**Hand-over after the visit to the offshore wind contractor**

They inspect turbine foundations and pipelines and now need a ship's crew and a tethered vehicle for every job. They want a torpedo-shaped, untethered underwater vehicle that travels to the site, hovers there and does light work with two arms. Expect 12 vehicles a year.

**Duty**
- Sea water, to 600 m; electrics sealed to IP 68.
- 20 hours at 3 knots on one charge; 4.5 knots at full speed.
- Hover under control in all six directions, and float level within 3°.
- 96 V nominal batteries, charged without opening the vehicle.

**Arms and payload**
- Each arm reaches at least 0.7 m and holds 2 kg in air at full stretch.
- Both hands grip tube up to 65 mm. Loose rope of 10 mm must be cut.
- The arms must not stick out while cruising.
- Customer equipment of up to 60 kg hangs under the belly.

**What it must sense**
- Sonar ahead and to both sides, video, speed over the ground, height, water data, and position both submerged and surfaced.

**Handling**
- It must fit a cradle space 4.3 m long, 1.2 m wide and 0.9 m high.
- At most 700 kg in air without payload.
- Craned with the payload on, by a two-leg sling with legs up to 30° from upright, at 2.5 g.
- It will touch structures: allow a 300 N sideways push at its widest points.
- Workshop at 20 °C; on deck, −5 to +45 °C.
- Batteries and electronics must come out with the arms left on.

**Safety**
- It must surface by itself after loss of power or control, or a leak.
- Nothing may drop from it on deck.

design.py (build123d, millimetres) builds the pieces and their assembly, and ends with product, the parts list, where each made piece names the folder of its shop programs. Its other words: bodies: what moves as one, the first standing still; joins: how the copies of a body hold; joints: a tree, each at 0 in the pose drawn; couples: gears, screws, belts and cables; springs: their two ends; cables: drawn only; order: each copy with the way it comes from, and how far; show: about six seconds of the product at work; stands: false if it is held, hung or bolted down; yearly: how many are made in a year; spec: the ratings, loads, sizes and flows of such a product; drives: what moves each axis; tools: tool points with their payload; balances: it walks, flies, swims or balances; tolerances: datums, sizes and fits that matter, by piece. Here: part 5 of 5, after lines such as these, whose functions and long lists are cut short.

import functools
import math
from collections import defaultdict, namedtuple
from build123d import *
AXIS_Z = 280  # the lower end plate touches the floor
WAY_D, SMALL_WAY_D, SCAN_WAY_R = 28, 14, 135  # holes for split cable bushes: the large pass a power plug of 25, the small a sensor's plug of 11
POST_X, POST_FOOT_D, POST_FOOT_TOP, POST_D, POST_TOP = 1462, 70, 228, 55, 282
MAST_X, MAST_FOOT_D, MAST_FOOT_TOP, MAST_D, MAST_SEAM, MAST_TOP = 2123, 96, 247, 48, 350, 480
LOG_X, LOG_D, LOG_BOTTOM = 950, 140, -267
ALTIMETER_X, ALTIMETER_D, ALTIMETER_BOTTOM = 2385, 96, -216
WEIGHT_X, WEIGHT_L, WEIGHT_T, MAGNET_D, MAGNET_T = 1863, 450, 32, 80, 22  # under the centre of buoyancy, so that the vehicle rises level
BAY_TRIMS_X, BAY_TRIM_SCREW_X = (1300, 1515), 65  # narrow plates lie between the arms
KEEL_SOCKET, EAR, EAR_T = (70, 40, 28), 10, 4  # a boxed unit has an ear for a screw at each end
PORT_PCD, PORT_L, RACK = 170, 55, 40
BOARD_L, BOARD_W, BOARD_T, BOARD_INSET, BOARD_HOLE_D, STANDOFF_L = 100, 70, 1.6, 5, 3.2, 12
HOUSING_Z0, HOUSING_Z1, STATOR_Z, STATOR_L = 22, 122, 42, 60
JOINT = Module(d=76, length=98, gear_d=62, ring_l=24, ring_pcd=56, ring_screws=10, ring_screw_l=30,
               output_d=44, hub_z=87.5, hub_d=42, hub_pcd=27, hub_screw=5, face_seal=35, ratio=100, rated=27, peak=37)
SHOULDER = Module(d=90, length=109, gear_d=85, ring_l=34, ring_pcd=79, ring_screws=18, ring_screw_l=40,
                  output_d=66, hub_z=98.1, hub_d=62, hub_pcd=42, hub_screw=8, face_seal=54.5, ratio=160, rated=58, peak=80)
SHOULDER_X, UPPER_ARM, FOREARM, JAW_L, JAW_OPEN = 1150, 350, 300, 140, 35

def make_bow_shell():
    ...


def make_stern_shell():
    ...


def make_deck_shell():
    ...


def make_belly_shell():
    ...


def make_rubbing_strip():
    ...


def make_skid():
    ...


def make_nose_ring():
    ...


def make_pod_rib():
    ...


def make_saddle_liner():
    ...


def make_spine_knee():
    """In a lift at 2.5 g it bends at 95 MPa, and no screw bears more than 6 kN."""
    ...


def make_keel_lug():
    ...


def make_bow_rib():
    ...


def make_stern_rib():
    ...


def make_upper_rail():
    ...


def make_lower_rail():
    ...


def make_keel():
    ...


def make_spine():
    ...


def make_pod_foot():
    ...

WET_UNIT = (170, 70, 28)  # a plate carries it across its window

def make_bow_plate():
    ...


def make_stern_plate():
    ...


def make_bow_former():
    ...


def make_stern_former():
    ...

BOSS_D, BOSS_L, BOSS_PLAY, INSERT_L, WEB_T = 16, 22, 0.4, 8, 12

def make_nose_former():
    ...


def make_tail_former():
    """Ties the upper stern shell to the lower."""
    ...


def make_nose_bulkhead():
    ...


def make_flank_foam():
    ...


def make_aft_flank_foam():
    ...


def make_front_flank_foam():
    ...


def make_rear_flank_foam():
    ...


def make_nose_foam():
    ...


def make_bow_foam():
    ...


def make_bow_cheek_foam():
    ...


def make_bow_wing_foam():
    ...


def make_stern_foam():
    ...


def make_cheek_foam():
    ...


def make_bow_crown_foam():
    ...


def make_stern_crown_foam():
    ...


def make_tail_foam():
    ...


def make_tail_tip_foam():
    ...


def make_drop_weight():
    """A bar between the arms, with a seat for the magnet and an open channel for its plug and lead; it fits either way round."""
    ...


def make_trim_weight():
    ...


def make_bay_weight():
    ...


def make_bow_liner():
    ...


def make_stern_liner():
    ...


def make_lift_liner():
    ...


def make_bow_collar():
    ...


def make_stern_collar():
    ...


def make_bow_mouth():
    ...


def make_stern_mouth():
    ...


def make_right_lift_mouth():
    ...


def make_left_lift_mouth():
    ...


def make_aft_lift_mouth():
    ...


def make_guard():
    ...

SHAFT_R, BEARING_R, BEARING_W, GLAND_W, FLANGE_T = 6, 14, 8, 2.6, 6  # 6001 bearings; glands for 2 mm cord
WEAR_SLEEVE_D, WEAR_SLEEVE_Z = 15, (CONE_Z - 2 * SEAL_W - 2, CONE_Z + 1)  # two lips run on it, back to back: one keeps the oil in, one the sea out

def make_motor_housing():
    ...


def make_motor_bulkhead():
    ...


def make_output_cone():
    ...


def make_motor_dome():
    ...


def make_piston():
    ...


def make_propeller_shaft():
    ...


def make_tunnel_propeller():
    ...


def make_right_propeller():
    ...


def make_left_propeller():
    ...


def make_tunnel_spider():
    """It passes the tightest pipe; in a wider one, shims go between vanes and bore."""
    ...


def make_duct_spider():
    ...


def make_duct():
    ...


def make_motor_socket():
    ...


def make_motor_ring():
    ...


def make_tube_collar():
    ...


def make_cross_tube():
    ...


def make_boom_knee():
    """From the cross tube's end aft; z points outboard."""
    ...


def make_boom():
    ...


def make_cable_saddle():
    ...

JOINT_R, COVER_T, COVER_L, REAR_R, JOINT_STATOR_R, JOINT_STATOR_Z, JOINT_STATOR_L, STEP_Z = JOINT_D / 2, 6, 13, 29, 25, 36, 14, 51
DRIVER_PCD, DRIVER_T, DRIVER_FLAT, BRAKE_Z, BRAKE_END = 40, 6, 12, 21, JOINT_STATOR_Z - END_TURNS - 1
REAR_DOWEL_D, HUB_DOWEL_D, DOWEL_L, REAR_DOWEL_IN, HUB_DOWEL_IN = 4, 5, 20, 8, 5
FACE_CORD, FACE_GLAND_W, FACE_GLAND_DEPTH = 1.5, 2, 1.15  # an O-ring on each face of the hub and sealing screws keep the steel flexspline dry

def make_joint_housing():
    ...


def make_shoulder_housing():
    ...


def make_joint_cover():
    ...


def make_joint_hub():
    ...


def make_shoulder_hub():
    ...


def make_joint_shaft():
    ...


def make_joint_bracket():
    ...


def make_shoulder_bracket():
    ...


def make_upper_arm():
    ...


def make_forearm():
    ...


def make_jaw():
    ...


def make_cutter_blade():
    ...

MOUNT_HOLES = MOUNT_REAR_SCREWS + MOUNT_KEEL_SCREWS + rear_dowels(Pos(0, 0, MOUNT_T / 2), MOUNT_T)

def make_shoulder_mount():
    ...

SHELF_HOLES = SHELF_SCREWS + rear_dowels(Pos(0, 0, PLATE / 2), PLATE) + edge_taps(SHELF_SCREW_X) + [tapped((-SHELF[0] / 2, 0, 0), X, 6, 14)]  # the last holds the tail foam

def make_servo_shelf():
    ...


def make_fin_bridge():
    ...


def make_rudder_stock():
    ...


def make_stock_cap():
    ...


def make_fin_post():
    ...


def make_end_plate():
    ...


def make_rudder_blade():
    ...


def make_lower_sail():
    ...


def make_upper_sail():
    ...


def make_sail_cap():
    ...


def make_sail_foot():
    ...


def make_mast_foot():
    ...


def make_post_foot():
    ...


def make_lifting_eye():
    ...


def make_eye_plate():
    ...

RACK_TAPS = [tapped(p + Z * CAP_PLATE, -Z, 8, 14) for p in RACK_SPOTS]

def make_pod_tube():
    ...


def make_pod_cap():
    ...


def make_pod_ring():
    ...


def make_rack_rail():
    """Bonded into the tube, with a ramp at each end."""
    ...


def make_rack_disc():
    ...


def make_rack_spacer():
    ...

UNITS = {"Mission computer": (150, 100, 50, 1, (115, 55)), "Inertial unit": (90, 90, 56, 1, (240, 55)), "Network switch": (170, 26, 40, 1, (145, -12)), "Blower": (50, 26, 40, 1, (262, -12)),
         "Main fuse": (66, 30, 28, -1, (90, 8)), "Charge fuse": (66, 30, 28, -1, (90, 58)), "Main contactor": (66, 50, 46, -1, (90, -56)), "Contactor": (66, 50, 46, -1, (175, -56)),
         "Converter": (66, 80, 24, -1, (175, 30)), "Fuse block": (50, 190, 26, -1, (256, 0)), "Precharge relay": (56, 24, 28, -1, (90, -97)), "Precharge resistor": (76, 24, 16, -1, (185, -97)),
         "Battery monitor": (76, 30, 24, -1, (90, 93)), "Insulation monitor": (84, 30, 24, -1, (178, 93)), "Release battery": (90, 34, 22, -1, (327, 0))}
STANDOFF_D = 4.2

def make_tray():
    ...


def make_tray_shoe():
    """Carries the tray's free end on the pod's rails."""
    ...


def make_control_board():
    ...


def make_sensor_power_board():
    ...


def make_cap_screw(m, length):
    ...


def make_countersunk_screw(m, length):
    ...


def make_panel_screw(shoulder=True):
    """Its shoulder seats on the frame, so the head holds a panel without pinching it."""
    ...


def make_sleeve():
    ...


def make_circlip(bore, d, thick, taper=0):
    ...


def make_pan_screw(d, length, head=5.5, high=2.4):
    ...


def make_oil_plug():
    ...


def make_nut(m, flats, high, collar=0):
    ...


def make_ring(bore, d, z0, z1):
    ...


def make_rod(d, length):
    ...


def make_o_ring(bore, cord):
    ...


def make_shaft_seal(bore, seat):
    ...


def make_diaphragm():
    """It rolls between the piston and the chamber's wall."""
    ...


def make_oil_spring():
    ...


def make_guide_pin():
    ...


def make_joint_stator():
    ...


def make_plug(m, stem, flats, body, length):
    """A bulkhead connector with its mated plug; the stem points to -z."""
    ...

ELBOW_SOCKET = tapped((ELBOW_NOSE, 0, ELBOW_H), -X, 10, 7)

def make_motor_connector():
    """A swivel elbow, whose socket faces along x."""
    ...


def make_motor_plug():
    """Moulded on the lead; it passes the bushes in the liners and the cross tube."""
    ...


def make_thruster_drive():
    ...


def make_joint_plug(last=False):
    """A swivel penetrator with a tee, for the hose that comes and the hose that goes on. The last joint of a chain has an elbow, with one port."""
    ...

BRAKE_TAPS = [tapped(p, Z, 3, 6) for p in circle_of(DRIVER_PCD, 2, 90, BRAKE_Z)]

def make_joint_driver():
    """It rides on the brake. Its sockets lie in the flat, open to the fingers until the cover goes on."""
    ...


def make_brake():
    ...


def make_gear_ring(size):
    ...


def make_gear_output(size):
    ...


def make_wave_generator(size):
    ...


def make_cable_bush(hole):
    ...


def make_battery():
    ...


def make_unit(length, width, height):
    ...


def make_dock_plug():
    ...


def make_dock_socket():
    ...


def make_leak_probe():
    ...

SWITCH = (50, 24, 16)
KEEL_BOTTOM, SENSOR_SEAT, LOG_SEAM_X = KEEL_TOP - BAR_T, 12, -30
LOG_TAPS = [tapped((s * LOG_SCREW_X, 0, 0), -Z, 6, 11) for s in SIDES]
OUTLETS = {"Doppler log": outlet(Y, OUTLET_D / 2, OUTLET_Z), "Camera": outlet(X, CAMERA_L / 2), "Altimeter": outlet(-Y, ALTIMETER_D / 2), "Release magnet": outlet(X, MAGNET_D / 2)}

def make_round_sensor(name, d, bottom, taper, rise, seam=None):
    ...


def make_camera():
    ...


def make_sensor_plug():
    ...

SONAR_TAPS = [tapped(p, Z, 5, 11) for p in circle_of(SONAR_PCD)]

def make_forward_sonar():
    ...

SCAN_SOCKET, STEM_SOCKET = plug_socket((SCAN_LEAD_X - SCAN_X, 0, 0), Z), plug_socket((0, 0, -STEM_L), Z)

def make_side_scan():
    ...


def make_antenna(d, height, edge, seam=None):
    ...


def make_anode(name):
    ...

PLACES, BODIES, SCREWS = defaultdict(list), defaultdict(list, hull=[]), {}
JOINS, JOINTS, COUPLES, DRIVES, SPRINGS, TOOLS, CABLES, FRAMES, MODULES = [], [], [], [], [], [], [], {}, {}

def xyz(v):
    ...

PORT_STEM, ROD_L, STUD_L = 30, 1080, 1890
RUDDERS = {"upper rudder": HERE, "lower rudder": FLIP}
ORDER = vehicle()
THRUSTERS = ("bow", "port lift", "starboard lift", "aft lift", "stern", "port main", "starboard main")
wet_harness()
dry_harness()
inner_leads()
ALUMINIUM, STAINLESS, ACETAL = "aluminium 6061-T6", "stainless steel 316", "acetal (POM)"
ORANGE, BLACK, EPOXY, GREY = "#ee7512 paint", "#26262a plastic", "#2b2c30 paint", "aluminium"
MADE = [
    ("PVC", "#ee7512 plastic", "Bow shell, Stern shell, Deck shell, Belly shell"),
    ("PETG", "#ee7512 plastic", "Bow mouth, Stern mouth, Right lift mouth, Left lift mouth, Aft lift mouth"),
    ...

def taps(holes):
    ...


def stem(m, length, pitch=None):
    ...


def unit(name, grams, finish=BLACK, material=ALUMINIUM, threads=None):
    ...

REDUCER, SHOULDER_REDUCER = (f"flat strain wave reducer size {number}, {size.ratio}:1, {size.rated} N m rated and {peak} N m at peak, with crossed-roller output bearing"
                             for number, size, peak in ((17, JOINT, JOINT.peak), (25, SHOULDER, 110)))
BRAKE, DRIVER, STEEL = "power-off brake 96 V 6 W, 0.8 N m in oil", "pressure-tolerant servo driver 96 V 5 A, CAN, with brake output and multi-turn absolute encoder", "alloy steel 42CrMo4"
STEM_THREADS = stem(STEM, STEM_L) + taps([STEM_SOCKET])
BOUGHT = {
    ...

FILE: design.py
    "Shoulder wave generator": unit(SHOULDER_REDUCER, 140, "steel", STEEL),
    "Brake": unit(BRAKE, 135, "blackened steel", STEEL, taps(BRAKE_TAPS)), "Brake disc": unit(BRAKE, 35, "steel", STEEL),
    "Joint driver": unit(DRIVER, 25, "green plastic", "FR4"), "Encoder ring": unit(DRIVER, 5, "steel", STEEL),
    "Joint plug": unit("swivel tee connector M10 for oil-filled hose 8 x 5, 4 poles 15 A, with oil passage and face seal", 35, BLACK, STAINLESS, stem(10, 8)),
    "End plug": unit("swivel elbow connector M10 for one oil-filled hose 8 x 5, 4 poles 15 A, with oil passage and face seal", 25, BLACK, STAINLESS, stem(10, 8)),
    "Motor connector": unit("wet-mate swivel elbow socket M12, 2 poles 25 A and 2 signals, with face seal", 30, BLACK, STAINLESS, stem(12, 10) + taps([ELBOW_SOCKET])),
    "Motor plug": unit("wet-mate plug M10, 2 poles 25 A and 2 signals, moulded on a lead of 9", 15, BLACK, STAINLESS, stem(10, 6)),
    "Pod connector": unit("wet-mate bulkhead connector M16, keyed, 2 poles 300 V 25 A and 2 signals, with face seal", 130, BLACK, STAINLESS, stem(16, PORT_STEM)),
    "Signal connector": unit("wet-mate bulkhead connector M16, keyed, 8 poles 5 A for Ethernet or serial and supply, with face seal", 110, BLACK, STAINLESS, stem(16, PORT_STEM)),
    "Sensor plug": unit("subsea plug M8, keyed, 6 poles 3 A, with face seal", 12, BLACK, STAINLESS, stem(8, 6)),
    "Dock plug": unit("blind-mate rack plug, 8 poles 25 A and 60 signals, floating 2 each way, mated from 10 to 20 deep", 90, material="PBT-GF30"),
    "Dock socket": unit("blind-mate rack socket, 8 poles 25 A and 60 signals", 100, material="PBT-GF30"),
    "Leak probe": unit("leak probe with two gold electrodes, 5 V", 2, "green plastic", "FR4"),
    "Relief valve": unit("pressure relief valve M10, 0.3 bar, with vacuum test port and face seal", 35, "stainless steel", STAINLESS, stem(10, 15)),
    "Depth switch": unit("pressure switch M10 with face seal, closes at 0.2 bar, proof to 100 bar, 24 V 1 A", 60, "stainless steel", STAINLESS, stem(10, 15)),
    "Charge socket": unit("potted wet-mate charging socket 110 V 20 A and 2 signals, with blanking plug", 160, material="PVC"),
    "Payload socket": unit("potted wet-mate socket 24 V 3 A and Ethernet, with blanking plug", 160, material="PVC"),
    "Blower": unit("blower fan 24 V 3 W", 45, material="PA6-GF30"),
    "Battery": unit("lithium-ion battery 96 V 3.1 kWh with protection circuit, which reports cell voltages, current and temperatures on RS-485", 20000, "#27508f plastic", "PVC"),
    "Mission computer": unit("fanless computer 24 V 45 W, Ethernet and 6 serial ports", 900), "Inertial unit": unit("fibre-optic inertial navigation unit 24 V 12 W", 1100, "#3b6ea5 paint"),
    "Network switch": unit("Ethernet switch, 12 ports, 24 V 6 W", 240), "Thruster drive": unit("pressure-tolerant brushless motor drive 96 V 30 A, CAN, on an aluminium base", 40, "#b02a22 paint"),
    "Fuse block": unit("fuse block with return bar, 125 V 200 A, with seven fuses of 20 A, one of 10 A and one of 5 A", 320, material="PA6-GF30"),
    "Contactor": unit("sealed contactor 200 A with auxiliary contact, coil 24 V 2 W", 330, material="PA6-GF30"),
    "Precharge relay": unit("sealed relay 200 V 10 A, coil 24 V 1 W", 50, material="PA6-GF30"), "Precharge resistor": unit("wirewound resistor 22 ohm 50 W in an aluminium case", 35, GREY),
    "Battery monitor": unit("battery monitor 120 V with a shunt of 200 A, isolated CAN", 110, material="PA6-GF30"),
    "Insulation monitor": unit("insulation monitor for unearthed systems of 120 V, supply 24 V, with a contact that opens under 20 kohm", 80, material="PA6-GF30"),
    "Release battery": unit("cased primary lithium battery 24 V 0.8 Ah with protection circuit", 110, "#27508f plastic", "PVC"),
    "Main contactor": unit("sealed contactor 200 A, coil 96 V 2 W", 330, material="PA6-GF30"), "Converter": unit("isolated converter 96 V to 24 V 300 W with input fuse", 240, GREY),
    "Main fuse": unit("fuse holder 125 V with fuses of 160 A and 1 A", 70, material="PA6-GF30"), "Charge fuse": unit("fuse holder 125 V with a fuse of 25 A and a blocking diode", 70, material="PA6-GF30"),
    "Magnetic switch": unit("potted magnetic stop switch 24 V 1 A", 30, "#c0281e plastic", "PVC"), "Main switch": unit("potted latching magnetic switch 200 V 1 A", 30, material="PVC"),
    "Doppler log": unit("Doppler velocity log 600 kHz, 24 V 10 W", 3000, threads=taps([*LOG_TAPS, OUTLETS["Doppler log"]])),
    "Camera": unit("subsea camera with lamp, 24 V 20 W", 1000, threads=taps([OUTLETS["Camera"]])),
    "Altimeter": unit("altimeter with depth gauge, 24 V 3 W", 600, threads=taps([OUTLETS["Altimeter"]])),
    "Release magnet": unit("potted permanent holding magnet 800 N with a release coil of 24 V 12 W, holds without current", 750, "zinc steel", STAINLESS, taps([OUTLETS["Release magnet"]])),
    "Forward sonar": unit("multibeam imaging sonar 24 V 20 W", 1300, "#121214 plastic", threads=taps(SONAR_TAPS)),
    "Side-scan array": unit("potted side-scan sonar array 24 V 6 W", 900, "#1b2026 plastic", "PVC", taps([SCAN_SOCKET])),
    "Transducer": unit("acoustic positioning transducer 24 V 10 W", 300, material="PVC", threads=STEM_THREADS), "Radio mast": unit("potted radio antenna with modem, 24 V 5 W", 550, "#33343a plastic", "PVC", STEM_THREADS),
    "Satellite antenna": unit("potted satellite beacon with strobe and its own protected cell, 24 V 5 W", 380, material="PVC", threads=STEM_THREADS),
    "Oil compensator": unit("spring-loaded oil compensator 0.15 l, 0.3 bar over the sea, with junction box for one lead and two hoses", 550, material=ACETAL), "Water probe": unit("conductivity, temperature and depth probe 24 V 1 W", 700),
    "Anode": unit("zinc anode 50 x 14", 160, "zinc", "zinc"), "Thruster anode": unit("zinc anode 38 x 14", 85, "zinc", "zinc"), "Joint anode": unit("zinc anode 17 x 6", 7, "zinc", "zinc"),
}
PIECES = {name: {"folder": name.lower().replace(" ", "_"), "material": material, "finish": finish} for material, finish, names in MADE for name in names.split(", ")}
PIECES["Pod cap"]["threads"] = taps(RACK_TAPS)
DOWEL_POSITION = 0.05
DOWELLED = {"Shoulder mount": MOUNT_HOLES, "Servo shelf": SHELF_HOLES}
TOLERANCES = {name: {"features": [{"at": xyz(h.at + h.along * (h.ream / 2)), "d": h.ream, "size": "H7", "position": DOWEL_POSITION} for h in holes if h.ream]} for name, holes in DOWELLED.items()}


def arms(**angles):
    return {f"{hand} {joint}": angle for hand in ("port", "starboard") for joint, angle in angles.items()}


def running(beat):
    return {name: 540 * beat * (-1 if name == "port main" else 1) for name in THRUSTERS}


def rudders(angle):
    return {name: angle for name in RUDDERS}


SHOW = [({**rudders(25), **arms(shoulder=75, elbow=-20)}, 1.4), ({**rudders(-25), **arms(shoulder=110, elbow=50, jaw=JAW_OPEN)}, 1.4), (arms(swivel=30, wrist=90, jaw=3), 1.1),
        ({**rudders(0), **arms(shoulder=70, swivel=0, elbow=-20, wrist=0, jaw=0)}, 1.1), (arms(shoulder=0, elbow=0), 1)]


if __name__ == "__main__":
    assembly = Compound(children=[
        *[place * piece for piece in [make_bow_shell()] for place in PLACES["Bow shell"]],  # Bow shell
        *[place * piece for piece in [make_stern_shell()] for place in PLACES["Stern shell"]],  # Stern shell
        *[place * piece for piece in [make_deck_shell()] for place in PLACES["Deck shell"]],  # Deck shell

        *[place * piece for piece in [make_belly_shell()] for place in PLACES["Belly shell"]],  # Belly shell
        *[place * piece for piece in [make_bow_mouth()] for place in PLACES["Bow mouth"]],  # Bow mouth
        *[place * piece for piece in [make_stern_mouth()] for place in PLACES["Stern mouth"]],  # Stern mouth
        *[place * piece for piece in [make_right_lift_mouth()] for place in PLACES["Right lift mouth"]],  # Right lift mouth
        *[place * piece for piece in [make_left_lift_mouth()] for place in PLACES["Left lift mouth"]],  # Left lift mouth
        *[place * piece for piece in [make_aft_lift_mouth()] for place in PLACES["Aft lift mouth"]],  # Aft lift mouth
        *[place * piece for piece in [make_lower_sail()] for place in PLACES["Lower sail"]],  # Lower sail
        *[place * piece for piece in [make_upper_sail()] for place in PLACES["Upper sail"]],  # Upper sail
        *[place * piece for piece in [make_skid()] for place in PLACES["Skid"]],  # Skid
        *[place * piece for piece in [make_nose_former()] for place in PLACES["Nose former"]],  # Nose former
        *[place * piece for piece in [make_tail_former()] for place in PLACES["Tail former"]],  # Tail former
        *[place * piece for piece in [make_tunnel_propeller()] for place in PLACES["Tunnel propeller"]],  # Tunnel propeller
        *[place * piece for piece in [make_right_propeller()] for place in PLACES["Right propeller"]],  # Right propeller
        *[place * piece for piece in [make_left_propeller()] for place in PLACES["Left propeller"]],  # Left propeller
        *[place * piece for piece in [make_tunnel_spider()] for place in PLACES["Tunnel spider"]],  # Tunnel spider
        *[place * piece for piece in [make_duct_spider()] for place in PLACES["Duct spider"]],  # Duct spider
        *[place * piece for piece in [make_fin_post()] for place in PLACES["Fin post"]],  # Fin post
        *[place * piece for piece in [make_rudder_blade()] for place in PLACES["Rudder blade"]],  # Rudder blade
        *[place * piece for piece in [make_sail_cap()] for place in PLACES["Sail cap"]],  # Sail cap
        *[place * piece for piece in [make_tray_shoe()] for place in PLACES["Tray shoe"]],  # Tray shoe
        *[place * piece for piece in [make_rubbing_strip()] for place in PLACES["Rubbing strip"]],  # Rubbing strip
        *[place * piece for piece in [make_nose_ring()] for place in PLACES["Nose ring"]],  # Nose ring
        *[place * piece for piece in [make_guard()] for place in PLACES["Guard"]],  # Guard
        *[place * piece for piece in [make_motor_dome()] for place in PLACES["Motor dome"]],  # Motor dome
        *[place * piece for piece in [make_duct()] for place in PLACES["Duct"]],  # Duct
        *[place * piece for piece in [make_end_plate()] for place in PLACES["End plate"]],  # End plate
        *[place * piece for piece in [make_sail_foot()] for place in PLACES["Sail foot"]],  # Sail foot
        *[place * piece for piece in [make_mast_foot()] for place in PLACES["Mast foot"]],  # Mast foot
        *[place * piece for piece in [make_post_foot()] for place in PLACES["Post foot"]],  # Post foot
        *[place * piece for piece in [make_rack_disc()] for place in PLACES["Rack disc"]],  # Rack disc
        *[place * piece for piece in [make_piston()] for place in PLACES["Piston"]],  # Piston
        *[place * piece for piece in [make_bow_liner()] for place in PLACES["Bow liner"]],  # Bow liner
        *[place * piece for piece in [make_stern_liner()] for place in PLACES["Stern liner"]],  # Stern liner
        *[place * piece for piece in [make_lift_liner()] for place in PLACES["Lift liner"]],  # Lift liner
        *[place * piece for piece in [make_saddle_liner()] for place in PLACES["Saddle liner"]],  # Saddle liner
        *[place * piece for piece in [make_flank_foam()] for place in PLACES["Flank foam"]],  # Flank foam
        *[place * piece for piece in [make_aft_flank_foam()] for place in PLACES["Aft flank foam"]],  # Aft flank foam
        *[place * piece for piece in [make_bow_foam()] for place in PLACES["Bow foam"]],  # Bow foam
        *[place * piece for piece in [make_stern_foam()] for place in PLACES["Stern foam"]],  # Stern foam
        *[place * piece for piece in [make_cheek_foam()] for place in PLACES["Cheek foam"]],  # Cheek foam
        *[place * piece for piece in [make_front_flank_foam()] for place in PLACES["Front flank foam"]],  # Front flank foam
        *[place * piece for piece in [make_rear_flank_foam()] for place in PLACES["Rear flank foam"]],  # Rear flank foam
        *[place * piece for piece in [make_nose_foam()] for place in PLACES["Nose foam"]],  # Nose foam
        *[place * piece for piece in [make_bow_cheek_foam()] for place in PLACES["Bow cheek foam"]],  # Bow cheek foam
        *[place * piece for piece in [make_bow_wing_foam()] for place in PLACES["Bow wing foam"]],  # Bow wing foam
        *[place * piece for piece in [make_bow_crown_foam()] for place in PLACES["Bow crown foam"]],  # Bow crown foam
        *[place * piece for piece in [make_stern_crown_foam()] for place in PLACES["Stern crown foam"]],  # Stern crown foam
        *[place * piece for piece in [make_tail_foam()] for place in PLACES["Tail foam"]],  # Tail foam
        *[place * piece for piece in [make_tail_tip_foam()] for place in PLACES["Tail tip foam"]],  # Tail tip foam
        *[place * piece for piece in [make_pod_rib()] for place in PLACES["Pod rib"]],  # Pod rib
        *[place * piece for piece in [make_bow_rib()] for place in PLACES["Bow rib"]],  # Bow rib
        *[place * piece for piece in [make_stern_rib()] for place in PLACES["Stern rib"]],  # Stern rib
        *[place * piece for piece in [make_upper_rail()] for place in PLACES["Upper rail"]],  # Upper rail
        *[place * piece for piece in [make_lower_rail()] for place in PLACES["Lower rail"]],  # Lower rail
        *[place * piece for piece in [make_keel()] for place in PLACES["Keel"]],  # Keel
        *[place * piece for piece in [make_spine()] for place in PLACES["Spine"]],  # Spine
        *[place * piece for piece in [make_spine_knee()] for place in PLACES["Spine knee"]],  # Spine knee
        *[place * piece for piece in [make_keel_lug()] for place in PLACES["Keel lug"]],  # Keel lug
        *[place * piece for piece in [make_pod_foot()] for place in PLACES["Pod foot"]],  # Pod foot
        *[place * piece for piece in [make_bow_plate()] for place in PLACES["Bow plate"]],  # Bow plate
        *[place * piece for piece in [make_stern_plate()] for place in PLACES["Stern plate"]],  # Stern plate
        *[place * piece for piece in [make_bow_former()] for place in PLACES["Bow former"]],  # Bow former
        *[place * piece for piece in [make_stern_former()] for place in PLACES["Stern former"]],  # Stern former
        *[place * piece for piece in [make_nose_bulkhead()] for place in PLACES["Nose bulkhead"]],  # Nose bulkhead
        *[place * piece for piece in [make_bow_collar()] for place in PLACES["Bow collar"]],  # Bow collar
        *[place * piece for piece in [make_stern_collar()] for place in PLACES["Stern collar"]],  # Stern collar
        *[place * piece for piece in [make_tube_collar()] for place in PLACES["Tube collar"]],  # Tube collar
        *[place * piece for piece in [make_servo_shelf()] for place in PLACES["Servo shelf"]],  # Servo shelf
        *[place * piece for piece in [make_fin_bridge()] for place in PLACES["Fin bridge"]],  # Fin bridge
        *[place * piece for piece in [make_shoulder_mount()] for place in PLACES["Shoulder mount"]],  # Shoulder mount
        *[place * piece for piece in [make_rack_spacer()] for place in PLACES["Rack spacer"]],  # Rack spacer
        *[place * piece for piece in [make_rack_rail()] for place in PLACES["Rack rail"]],  # Rack rail
        *[place * piece for piece in [make_pod_tube()] for place in PLACES["Pod tube"]],  # Pod tube
        *[place * piece for piece in [make_pod_cap()] for place in PLACES["Pod cap"]],  # Pod cap
        *[place * piece for piece in [make_pod_ring()] for place in PLACES["Pod ring"]],  # Pod ring
        *[place * piece for piece in [make_motor_housing()] for place in PLACES["Motor housing"]],  # Motor housing
        *[place * piece for piece in [make_motor_bulkhead()] for place in PLACES["Motor bulkhead"]],  # Motor bulkhead
        *[place * piece for piece in [make_output_cone()] for place in PLACES["Output cone"]],  # Output cone
        *[place * piece for piece in [make_motor_socket()] for place in PLACES["Motor socket"]],  # Motor socket
        *[place * piece for piece in [make_motor_ring()] for place in PLACES["Motor ring"]],  # Motor ring
        *[place * piece for piece in [make_cross_tube()] for place in PLACES["Cross tube"]],  # Cross tube
        *[place * piece for piece in [make_boom_knee()] for place in PLACES["Boom knee"]],  # Boom knee
        *[place * piece for piece in [make_boom()] for place in PLACES["Boom"]],  # Boom
        *[place * piece for piece in [make_cable_saddle()] for place in PLACES["Cable saddle"]],  # Cable saddle
        *[place * piece for piece in [make_joint_housing()] for place in PLACES["Joint housing"]],  # Joint housing
        *[place * piece for piece in [make_shoulder_housing()] for place in PLACES["Shoulder housing"]],  # Shoulder housing
        *[place * piece for piece in [make_joint_cover()] for place in PLACES["Joint cover"]],  # Joint cover
        *[place * piece for piece in [make_joint_bracket()] for place in PLACES["Joint bracket"]],  # Joint bracket
        *[place * piece for piece in [make_shoulder_bracket()] for place in PLACES["Shoulder bracket"]],  # Shoulder bracket
        *[place * piece for piece in [make_upper_arm()] for place in PLACES["Upper arm"]],  # Upper arm
        *[place * piece for piece in [make_forearm()] for place in PLACES["Forearm"]],  # Forearm
        *[place * piece for piece in [make_jaw()] for place in PLACES["Jaw"]],  # Jaw
        *[place * piece for piece in [make_tray()] for place in PLACES["Tray"]],  # Tray
        *[place * piece for piece in [make_propeller_shaft()] for place in PLACES["Propeller shaft"]],  # Propeller shaft
        *[place * piece for piece in [make_joint_hub()] for place in PLACES["Joint hub"]],  # Joint hub
        *[place * piece for piece in [make_shoulder_hub()] for place in PLACES["Shoulder hub"]],  # Shoulder hub
        *[place * piece for piece in [make_joint_shaft()] for place in PLACES["Joint shaft"]],  # Joint shaft
        *[place * piece for piece in [make_rudder_stock()] for place in PLACES["Rudder stock"]],  # Rudder stock
        *[place * piece for piece in [make_stock_cap()] for place in PLACES["Stock cap"]],  # Stock cap
        *[place * piece for piece in [make_lifting_eye()] for place in PLACES["Lifting eye"]],  # Lifting eye
        *[place * piece for piece in [make_eye_plate()] for place in PLACES["Eye plate"]],  # Eye plate
        *[place * piece for piece in [make_cutter_blade()] for place in PLACES["Cutter blade"]],  # Cutter blade
        *[place * piece for piece in [make_drop_weight()] for place in PLACES["Drop weight"]],  # Drop weight
        *[place * piece for piece in [make_trim_weight()] for place in PLACES["Trim weight"]],  # Trim weight
        *[place * piece for piece in [make_bay_weight()] for place in PLACES["Bay weight"]],  # Bay weight
        *[place * piece for piece in [make_control_board()] for place in PLACES["Control board"]],  # Control board
        *[place * piece for piece in [make_sensor_power_board()] for place in PLACES["Sensor power board"]],  # Sensor power board
        *[place * piece for piece in [make_pan_screw(2.9, 19)] for place in PLACES["Guard screw"]],  # Guard screw
        *[place * piece for piece in [make_rod(4, 24)] for place in PLACES["Drive pin"]],  # Drive pin
        *[place * piece for piece in [make_rod(5, 24)] for place in PLACES["Rudder pin"]],  # Rudder pin
        *[place * piece for piece in [make_rod(REAR_DOWEL_D, DOWEL_L)] for place in PLACES["Cover dowel"]],  # Cover dowel
        *[place * piece for piece in [make_rod(HUB_DOWEL_D, DOWEL_L)] for place in PLACES["Hub dowel"]],  # Hub dowel
        *[place * piece for piece in [make_guide_pin()] for place in PLACES["Guide pin"]],  # Guide pin
        *[place * piece for piece in [make_sleeve()] for place in PLACES["Sleeve"]],  # Sleeve
        *[place * piece for piece in [make_circlip(11.5, 15.5, 1)] for place in PLACES["Shaft circlip"]],  # Shaft circlip
        *[place * piece for piece in [make_circlip(25, 29.4, 1.2, 0.7)] for place in PLACES["Bore circlip"]],  # Bore circlip
        *[place * piece for piece in [make_panel_screw()] for place in PLACES["Panel screw"]],  # Panel screw
        *[place * piece for piece in [make_panel_screw(shoulder=False)] for place in PLACES["Panel clamp screw"]],  # Panel clamp screw
        *[place * piece for piece in [make_oil_plug()] for place in PLACES["Oil plug"]],  # Oil plug
        *[place * piece for piece in [make_ring(6.4, 30, 0, 1.5)] for place in PLACES["Washer M6"]],  # Washer M6
        *[place * piece for piece in [make_ring(10.5, 30, 0, 2.5)] for place in PLACES["Washer M10"]],  # Washer M10
        *[place * piece for piece in [make_nut(8, 13, 6.8, 2.4)] for place in PLACES["Lock nut M8"]],  # Lock nut M8
        *[place * piece for piece in [make_nut(10, 16, 8.4, 3)] for place in PLACES["Lock nut M10"]],  # Lock nut M10
        *[place * piece for piece in [make_rod(8, -ROD_L)] for place in PLACES["Rack rod"]],  # Rack rod
        *[place * piece for piece in [make_rod(10, -STUD_L)] for place in PLACES["Foam stud"]],  # Foam stud
        *[place * piece for piece in [make_ring(5, 6, -INSERT_L, 0)] for place in PLACES["Insert M5"]],  # Insert M5
        *[place * piece for piece in [make_ring(6, 7, -INSERT_L, 0)] for place in PLACES["Insert M6"]],  # Insert M6
        *[place * piece for piece in [make_ring(3, STANDOFF_D, 0, STANDOFF_L)] for place in PLACES["Standoff"]],  # Standoff
        *[place * piece for piece in [make_ring(12, 17.1, 0, BEARING_W)] for place in PLACES["Bearing 6001 inner"]],  # Bearing 6001 inner
        *[place * piece for piece in [make_ring(17.3, 28, 0, BEARING_W)] for place in PLACES["Bearing 6001 outer"]],  # Bearing 6001 outer
        *[place * piece for piece in [make_ring(8, 10.6, 0, 5)] for place in PLACES["Bearing 688 inner"]],  # Bearing 688 inner
        *[place * piece for piece in [make_ring(10.8, 16, 0, 5)] for place in PLACES["Bearing 688 outer"]],  # Bearing 688 outer
        *[place * piece for piece in [make_o_ring(64.5, 2)] for place in PLACES["Motor O-ring"]],  # Motor O-ring
        *[place * piece for piece in [make_o_ring(54.5, 2)] for place in PLACES["Joint O-ring"]],  # Joint O-ring
        *[place * piece for piece in [make_o_ring(265, 4)] for place in PLACES["Pod O-ring"]],  # Pod O-ring
        *[place * piece for piece in [make_o_ring(JOINT.face_seal, FACE_CORD)] for place in PLACES["Hub O-ring"]],  # Hub O-ring
        *[place * piece for piece in [make_o_ring(SHOULDER.face_seal, FACE_CORD)] for place in PLACES["Shoulder hub O-ring"]],  # Shoulder hub O-ring
        *[place * piece for piece in [make_cable_bush(WAY_D)] for place in PLACES["Cable bush"]],  # Cable bush
        *[place * piece for piece in [make_cable_bush(SMALL_WAY_D)] for place in PLACES["Small cable bush"]],  # Small cable bush
        *[place * piece for piece in [make_shaft_seal(WEAR_SLEEVE_D, 24)] for place in PLACES["Shaft seal"]],  # Shaft seal
        *[place * piece for piece in [make_shaft_seal(JOINT.hub_d, JOINT.gear_d)] for place in PLACES["Hub seal"]],  # Hub seal
        *[place * piece for piece in [make_shaft_seal(SHOULDER.hub_d, SHOULDER.gear_d)] for place in PLACES["Shoulder hub seal"]],  # Shoulder hub seal
        *[place * piece for piece in [make_diaphragm()] for place in PLACES["Diaphragm"]],  # Diaphragm
        *[place * piece for piece in [make_oil_spring()] for place in PLACES["Oil spring"]],  # Oil spring
        *[place * piece for piece in [make_ring(12.05, WEAR_SLEEVE_D, *WEAR_SLEEVE_Z)] for place in PLACES["Wear sleeve"]],  # Wear sleeve
        *[place * piece for piece in [make_ring(41, 67.95, STATOR_Z, STATOR_Z + STATOR_L)] for place in PLACES["Thruster stator"]],  # Thruster stator
        *[place * piece for piece in [make_ring(15.05, 40, STATOR_Z, STATOR_Z + STATOR_L)] for place in PLACES["Thruster rotor"]],  # Thruster rotor
        *[place * piece for piece in [make_joint_stator()] for place in PLACES["Joint stator"]],  # Joint stator
        *[place * piece for piece in [make_ring(10.05, 30, JOINT_STATOR_Z, JOINT_STATOR_Z + JOINT_STATOR_L)] for place in PLACES["Joint rotor"]],  # Joint rotor
        *[place * piece for piece in [make_gear_ring(JOINT)] for place in PLACES["Circular spline"]],  # Circular spline
        *[place * piece for piece in [make_gear_output(JOINT)] for place in PLACES["Flexspline"]],  # Flexspline
        *[place * piece for piece in [make_wave_generator(JOINT)] for place in PLACES["Wave generator"]],  # Wave generator
        *[place * piece for piece in [make_gear_ring(SHOULDER)] for place in PLACES["Shoulder circular spline"]],  # Shoulder circular spline
        *[place * piece for piece in [make_gear_output(SHOULDER)] for place in PLACES["Shoulder flexspline"]],  # Shoulder flexspline
        *[place * piece for piece in [make_wave_generator(SHOULDER)] for place in PLACES["Shoulder wave generator"]],  # Shoulder wave generator
        *[place * piece for piece in [make_brake()] for place in PLACES["Brake"]],  # Brake
        *[place * piece for piece in [make_ring(10.05, 27.8, BRAKE_Z, BRAKE_END)] for place in PLACES["Brake disc"]],  # Brake disc
        *[place * piece for piece in [make_joint_driver()] for place in PLACES["Joint driver"]],  # Joint driver
        *[place * piece for piece in [make_ring(10.05, 16.5, COVER_L + 1, BRAKE_Z - 1)] for place in PLACES["Encoder ring"]],  # Encoder ring
        *[place * piece for piece in [make_joint_plug()] for place in PLACES["Joint plug"]],  # Joint plug
        *[place * piece for piece in [make_joint_plug(last=True)] for place in PLACES["End plug"]],  # End plug
        *[place * piece for piece in [make_motor_connector()] for place in PLACES["Motor connector"]],  # Motor connector
        *[place * piece for piece in [make_motor_plug()] for place in PLACES["Motor plug"]],  # Motor plug
        *[place * piece for piece in [make_plug(16, PORT_STEM, 26, 25, PORT_L)] for place in PLACES["Pod connector"]],  # Pod connector
        *[place * piece for piece in [make_plug(16, PORT_STEM, 24, 20, PORT_L)] for place in PLACES["Signal connector"]],  # Signal connector
        *[place * piece for piece in [make_sensor_plug()] for place in PLACES["Sensor plug"]],  # Sensor plug
        *[place * piece for piece in [make_dock_plug()] for place in PLACES["Dock plug"]],  # Dock plug
        *[place * piece for piece in [make_dock_socket()] for place in PLACES["Dock socket"]],  # Dock socket
        *[place * piece for piece in [make_leak_probe()] for place in PLACES["Leak probe"]],  # Leak probe
        *[place * piece for piece in [make_plug(10, 15, 17, 14, 16)] for place in PLACES["Relief valve"]],  # Relief valve
        *[place * piece for piece in [make_plug(10, 15, 19, 18, 30)] for place in PLACES["Depth switch"]],  # Depth switch
        *[place * piece for piece in [make_unit(*KEEL_SOCKET)] for place in PLACES["Charge socket"]],  # Charge socket
        *[place * piece for piece in [make_unit(*KEEL_SOCKET)] for place in PLACES["Payload socket"]],  # Payload socket
        *[place * piece for piece in [make_unit(*UNITS["Blower"][:3])] for place in PLACES["Blower"]],  # Blower
        *[place * piece for piece in [make_battery()] for place in PLACES["Battery"]],  # Battery
        *[place * piece for piece in [make_unit(*UNITS["Mission computer"][:3])] for place in PLACES["Mission computer"]],  # Mission computer
        *[place * piece for piece in [make_unit(*UNITS["Inertial unit"][:3])] for place in PLACES["Inertial unit"]],  # Inertial unit
        *[place * piece for piece in [make_unit(*UNITS["Network switch"][:3])] for place in PLACES["Network switch"]],  # Network switch
        *[place * piece for piece in [make_thruster_drive()] for place in PLACES["Thruster drive"]],  # Thruster drive
        *[place * piece for piece in [make_unit(*UNITS["Fuse block"][:3])] for place in PLACES["Fuse block"]],  # Fuse block
        *[place * piece for piece in [make_unit(*UNITS["Contactor"][:3])] for place in PLACES["Contactor"]],  # Contactor
        *[place * piece for piece in [make_unit(*UNITS["Converter"][:3])] for place in PLACES["Converter"]],  # Converter
        *[place * piece for piece in [make_unit(*UNITS["Main fuse"][:3])] for place in PLACES["Main fuse"]],  # Main fuse
        *[place * piece for piece in [make_unit(*UNITS["Charge fuse"][:3])] for place in PLACES["Charge fuse"]],  # Charge fuse
        *[place * piece for piece in [make_unit(*UNITS["Main contactor"][:3])] for place in PLACES["Main contactor"]],  # Main contactor
        *[place * piece for piece in [make_unit(*UNITS["Precharge relay"][:3])] for place in PLACES["Precharge relay"]],  # Precharge relay
        *[place * piece for piece in [make_unit(*UNITS["Precharge resistor"][:3])] for place in PLACES["Precharge resistor"]],  # Precharge resistor
        *[place * piece for piece in [make_unit(*UNITS["Battery monitor"][:3])] for place in PLACES["Battery monitor"]],  # Battery monitor
        *[place * piece for piece in [make_unit(*UNITS["Insulation monitor"][:3])] for place in PLACES["Insulation monitor"]],  # Insulation monitor
        *[place * piece for piece in [make_unit(*UNITS["Release battery"][:3])] for place in PLACES["Release battery"]],  # Release battery
        *[place * piece for piece in [make_unit(*SWITCH)] for place in PLACES["Magnetic switch"]],  # Magnetic switch
        *[place * piece for piece in [make_unit(*SWITCH)] for place in PLACES["Main switch"]],  # Main switch
        *[place * piece for piece in [make_round_sensor("Doppler log", LOG_D, LOG_BOTTOM, 16, 30, LOG_SEAM_X)] for place in PLACES["Doppler log"]],  # Doppler log
        *[place * piece for piece in [make_camera()] for place in PLACES["Camera"]],  # Camera
        *[place * piece for piece in [make_round_sensor("Altimeter", ALTIMETER_D, ALTIMETER_BOTTOM, 8, 4)] for place in PLACES["Altimeter"]],  # Altimeter
        *[place * piece for piece in [make_round_sensor("Release magnet", MAGNET_D, KEEL_BOTTOM - MAGNET_T, 1, 1)] for place in PLACES["Release magnet"]],  # Release magnet
        *[place * piece for piece in [make_forward_sonar()] for place in PLACES["Forward sonar"]],  # Forward sonar
        *[place * piece for piece in [make_side_scan()] for place in PLACES["Side-scan array"]],  # Side-scan array
        *[place * piece for piece in [make_antenna(POST_D, POST_TOP - POST_FOOT_TOP, 4)] for place in PLACES["Transducer"]],  # Transducer
        *[place * piece for piece in [make_antenna(MAST_D, MAST_TOP - MAST_FOOT_TOP, 6, MAST_SEAM - MAST_FOOT_TOP)] for place in PLACES["Radio mast"]],  # Radio mast
        *[place * piece for piece in [make_antenna(40, 220, 14)] for place in PLACES["Satellite antenna"]],  # Satellite antenna
        *[place * piece for piece in [make_unit(*WET_UNIT)] for place in PLACES["Oil compensator"]],  # Oil compensator
        *[place * piece for piece in [make_unit(*WET_UNIT)] for place in PLACES["Water probe"]],  # Water probe
        *[place * piece for piece in [make_anode("Anode")] for place in PLACES["Anode"]],  # Anode
        *[place * piece for piece in [make_anode("Thruster anode")] for place in PLACES["Thruster anode"]],  # Thruster anode
        *[place * piece for piece in [make_anode("Joint anode")] for place in PLACES["Joint anode"]],  # Joint anode
        *[place * piece for piece in [make_cap_screw(3, 8)] for place in PLACES["Cap screw M3x8"]],  # Cap screw M3x8
        *[place * piece for piece in [make_cap_screw(3, 16)] for place in PLACES["Cap screw M3x16"]],  # Cap screw M3x16
        *[place * piece for piece in [make_cap_screw(3, 30)] for place in PLACES["Cap screw M3x30"]],  # Cap screw M3x30
        *[place * piece for piece in [make_cap_screw(3, 40)] for place in PLACES["Cap screw M3x40"]],  # Cap screw M3x40
        *[place * piece for piece in [make_cap_screw(4, 8)] for place in PLACES["Cap screw M4x8"]],  # Cap screw M4x8
        *[place * piece for piece in [make_cap_screw(4, 10)] for place in PLACES["Cap screw M4x10"]],  # Cap screw M4x10
        *[place * piece for piece in [make_cap_screw(4, 12)] for place in PLACES["Cap screw M4x12"]],  # Cap screw M4x12
        *[place * piece for piece in [make_cap_screw(4, 25)] for place in PLACES["Cap screw M4x25"]],  # Cap screw M4x25
        *[place * piece for piece in [make_cap_screw(4, 40)] for place in PLACES["Cap screw M4x40"]],  # Cap screw M4x40
        *[place * piece for piece in [make_cap_screw(4, 50)] for place in PLACES["Cap screw M4x50"]],  # Cap screw M4x50
        *[place * piece for piece in [make_cap_screw(5, 50)] for place in PLACES["Cap screw M5x50"]],  # Cap screw M5x50
        *[place * piece for piece in [make_cap_screw(6, 25)] for place in PLACES["Cap screw M6x25"]],  # Cap screw M6x25
        *[place * piece for piece in [make_cap_screw(6, 30)] for place in PLACES["Cap screw M6x30"]],  # Cap screw M6x30
        *[place * piece for piece in [make_cap_screw(6, 35)] for place in PLACES["Cap screw M6x35"]],  # Cap screw M6x35
        *[place * piece for piece in [make_cap_screw(6, 120)] for place in PLACES["Cap screw M6x120"]],  # Cap screw M6x120
        *[place * piece for piece in [make_cap_screw(8, 30)] for place in PLACES["Cap screw M8x30"]],  # Cap screw M8x30
        *[place * piece for piece in [make_cap_screw(5, 30)] for place in PLACES["Cap sealing screw M5x30"]],  # Cap sealing screw M5x30
        *[place * piece for piece in [make_countersunk_screw(3, 10)] for place in PLACES["Countersunk screw M3x10"]],  # Countersunk screw M3x10
        *[place * piece for piece in [make_countersunk_screw(3, 12)] for place in PLACES["Countersunk screw M3x12"]],  # Countersunk screw M3x12
        *[place * piece for piece in [make_countersunk_screw(3, 16)] for place in PLACES["Countersunk screw M3x16"]],  # Countersunk screw M3x16
        *[place * piece for piece in [make_countersunk_screw(4, 10)] for place in PLACES["Countersunk screw M4x10"]],  # Countersunk screw M4x10
        *[place * piece for piece in [make_countersunk_screw(4, 12)] for place in PLACES["Countersunk screw M4x12"]],  # Countersunk screw M4x12
        *[place * piece for piece in [make_countersunk_screw(4, 20)] for place in PLACES["Countersunk screw M4x20"]],  # Countersunk screw M4x20
        *[place * piece for piece in [make_countersunk_screw(4, 25)] for place in PLACES["Countersunk screw M4x25"]],  # Countersunk screw M4x25
        *[place * piece for piece in [make_countersunk_screw(4, 30)] for place in PLACES["Countersunk screw M4x30"]],  # Countersunk screw M4x30
        *[place * piece for piece in [make_countersunk_screw(4, 45)] for place in PLACES["Countersunk screw M4x45"]],  # Countersunk screw M4x45
        *[place * piece for piece in [make_countersunk_screw(5, 16)] for place in PLACES["Countersunk screw M5x16"]],  # Countersunk screw M5x16
        *[place * piece for piece in [make_countersunk_screw(5, 20)] for place in PLACES["Countersunk screw M5x20"]],  # Countersunk screw M5x20
        *[place * piece for piece in [make_countersunk_screw(5, 25)] for place in PLACES["Countersunk screw M5x25"]],  # Countersunk screw M5x25
        *[place * piece for piece in [make_countersunk_screw(6, 16)] for place in PLACES["Countersunk screw M6x16"]],  # Countersunk screw M6x16
        *[place * piece for piece in [make_countersunk_screw(6, 20)] for place in PLACES["Countersunk screw M6x20"]],  # Countersunk screw M6x20
        *[place * piece for piece in [make_countersunk_screw(6, 25)] for place in PLACES["Countersunk screw M6x25"]],  # Countersunk screw M6x25
        *[place * piece for piece in [make_countersunk_screw(6, 30)] for place in PLACES["Countersunk screw M6x30"]],  # Countersunk screw M6x30
        *[place * piece for piece in [make_countersunk_screw(6, 35)] for place in PLACES["Countersunk screw M6x35"]],  # Countersunk screw M6x35
        *[place * piece for piece in [make_countersunk_screw(6, 45)] for place in PLACES["Countersunk screw M6x45"]],  # Countersunk screw M6x45
        *[place * piece for piece in [make_countersunk_screw(8, 20)] for place in PLACES["Countersunk screw M8x20"]],  # Countersunk screw M8x20
        *[place * piece for piece in [make_countersunk_screw(8, 25)] for place in PLACES["Countersunk screw M8x25"]],  # Countersunk screw M8x25
        *[place * piece for piece in [make_countersunk_screw(8, 30)] for place in PLACES["Countersunk screw M8x30"]],  # Countersunk screw M8x30
        *[place * piece for piece in [make_countersunk_screw(8, 35)] for place in PLACES["Countersunk screw M8x35"]],  # Countersunk screw M8x35
        *[place * piece for piece in [make_countersunk_screw(8, 40)] for place in PLACES["Countersunk screw M8x40"]],  # Countersunk screw M8x40
        *[place * piece for piece in [make_countersunk_screw(8, 45)] for place in PLACES["Countersunk screw M8x45"]],  # Countersunk screw M8x45
        *[place * piece for piece in [make_countersunk_screw(5, 30)] for place in PLACES["Countersunk sealing screw M5x30"]],  # Countersunk sealing screw M5x30
        *[place * piece for piece in [make_countersunk_screw(8, 30)] for place in PLACES["Countersunk sealing screw M8x30"]],  # Countersunk sealing screw M8x30
        *[place * piece for piece in [make_countersunk_screw(4, 16)] for place in PLACES["Plastic screw 4x16"]],  # Plastic screw 4x16
        *[place * piece for piece in [make_countersunk_screw(4, 20)] for place in PLACES["Plastic screw 4x20"]],  # Plastic screw 4x20
        *[place * piece for piece in [make_countersunk_screw(4, 25)] for place in PLACES["Plastic screw 4x25"]],  # Plastic screw 4x25
    ])

product = {
    "name": "Hovering inspection AUV with two arms",
    "yearly": 12,
    "pieces": {**PIECES, **BOUGHT},
    "bodies": dict(BODIES),
    "joins": JOINS,
    "joints": JOINTS,
    "couples": COUPLES,
    "drives": DRIVES,
    "springs": SPRINGS,
    "tolerances": TOLERANCES,
    # The keel bears 60 kg in air. A small payload hangs between the arms in place of trim plates; a full one takes the bay in their place, and brings its own foam
    "tools": TOOLS + [{"on": "Keel-1", "at": [sum(BAY_TRIMS_X) / 2, 0, AXIS_Z + KEEL_BOTTOM], "payload_kg": 60}],
    # Supply rails
    #   96 V, 100 A (190 A for seconds), unearthed: four batteries in parallel -> 160 A fuse -> main contactor -> contactor -> fuse block, and back through the battery monitor's shunt.
    #     The main switch under the deck feeds the main contactor's coil through a 1 A fuse; with it off, nothing draws from the batteries.
    #     Before the contactor closes, a relay fills the drives' capacitors through 22 ohm (5 A, 1 s) until they report the batteries' voltage. An auxiliary contact shows a weld.
    #     Fuse block -> a slow 20 A way and a 25 A connector for each thruster -> the drive in its bulkhead (12 A, 24 A at peak torque) -> three phases and Hall sensors.
    #     Fuse block -> 10 A for the arms and 5 A for the rudders -> compensator -> oil-filled hoses (1 mm2, 15 A) -> each arm's five joint drivers in a chain, and each rudder's.
    #     At peak torque and full speed a joint takes under 1 A from the bus. A driver feeds its brake and reads its encoder.
    #     The socket under the keel charges at 20 A through a diode and a 25 A fuse inside the pod, so its wet lead is dead at sea. The charger reads the batteries' link.
    #   24 V, 12 A: converter, behind the main contactor -> mission computer, blower, insulation monitor, control board, sensor power board.
    #     Sensor power board -> a fused way each to sonars, Doppler log, camera, altimeter, water probe, transducer, antennas, payload socket, inertial unit and network switch.
    #     Control board -> the coils of contactor and precharge relay.
    #   24 V, 0.5 A: the converter or the release battery -> control board -> depth switch -> the release magnet's coil.
    #   5 V, 0.5 A: regulator on the control board -> its controller, two timers and CAN transceiver.
    # Data: camera, sonars, Doppler log, radio, inertial unit, payload and computer each have a port of the Ethernet switch; the other sensors and the batteries each a serial port of the computer.
    #   The battery monitor gives voltage, current and the charge left on the CAN bus.
    # Stop: the magnetic switch under the deck, the insulation monitor's contact and the watchdog's transistor lie in series with both coils. Any of them cuts every drive, and the brakes close.
    #   The watchdog opens 0.45 s after the controller's last pulse, or when a leak probe is wet.
    # Ascent: the weight hangs on a permanent magnet, and cannot fall in air. Deeper than 2 m it drops on command, on any loss of power, 10 s after the controller's last pulse, or when a leak probe is wet.
    # Heat: the drives lie in their motors' oil. In the sealed pod the blower carries about 100 W to the wall and so to the sea.
    "cables": CABLES,
    "order": ORDER,
    "show": [{"move": {**running(beat + 1), **move}, "seconds": seconds} for beat, (move, seconds) in enumerate(SHOW)],
    "balances": True,
    "stands": False,  # it floats, or hangs from its lifting eyes
    "spec": {"size": [3850, None, None], "grams": 600000, "volts": 96, "ip": 68, "run_hours": 20},
}
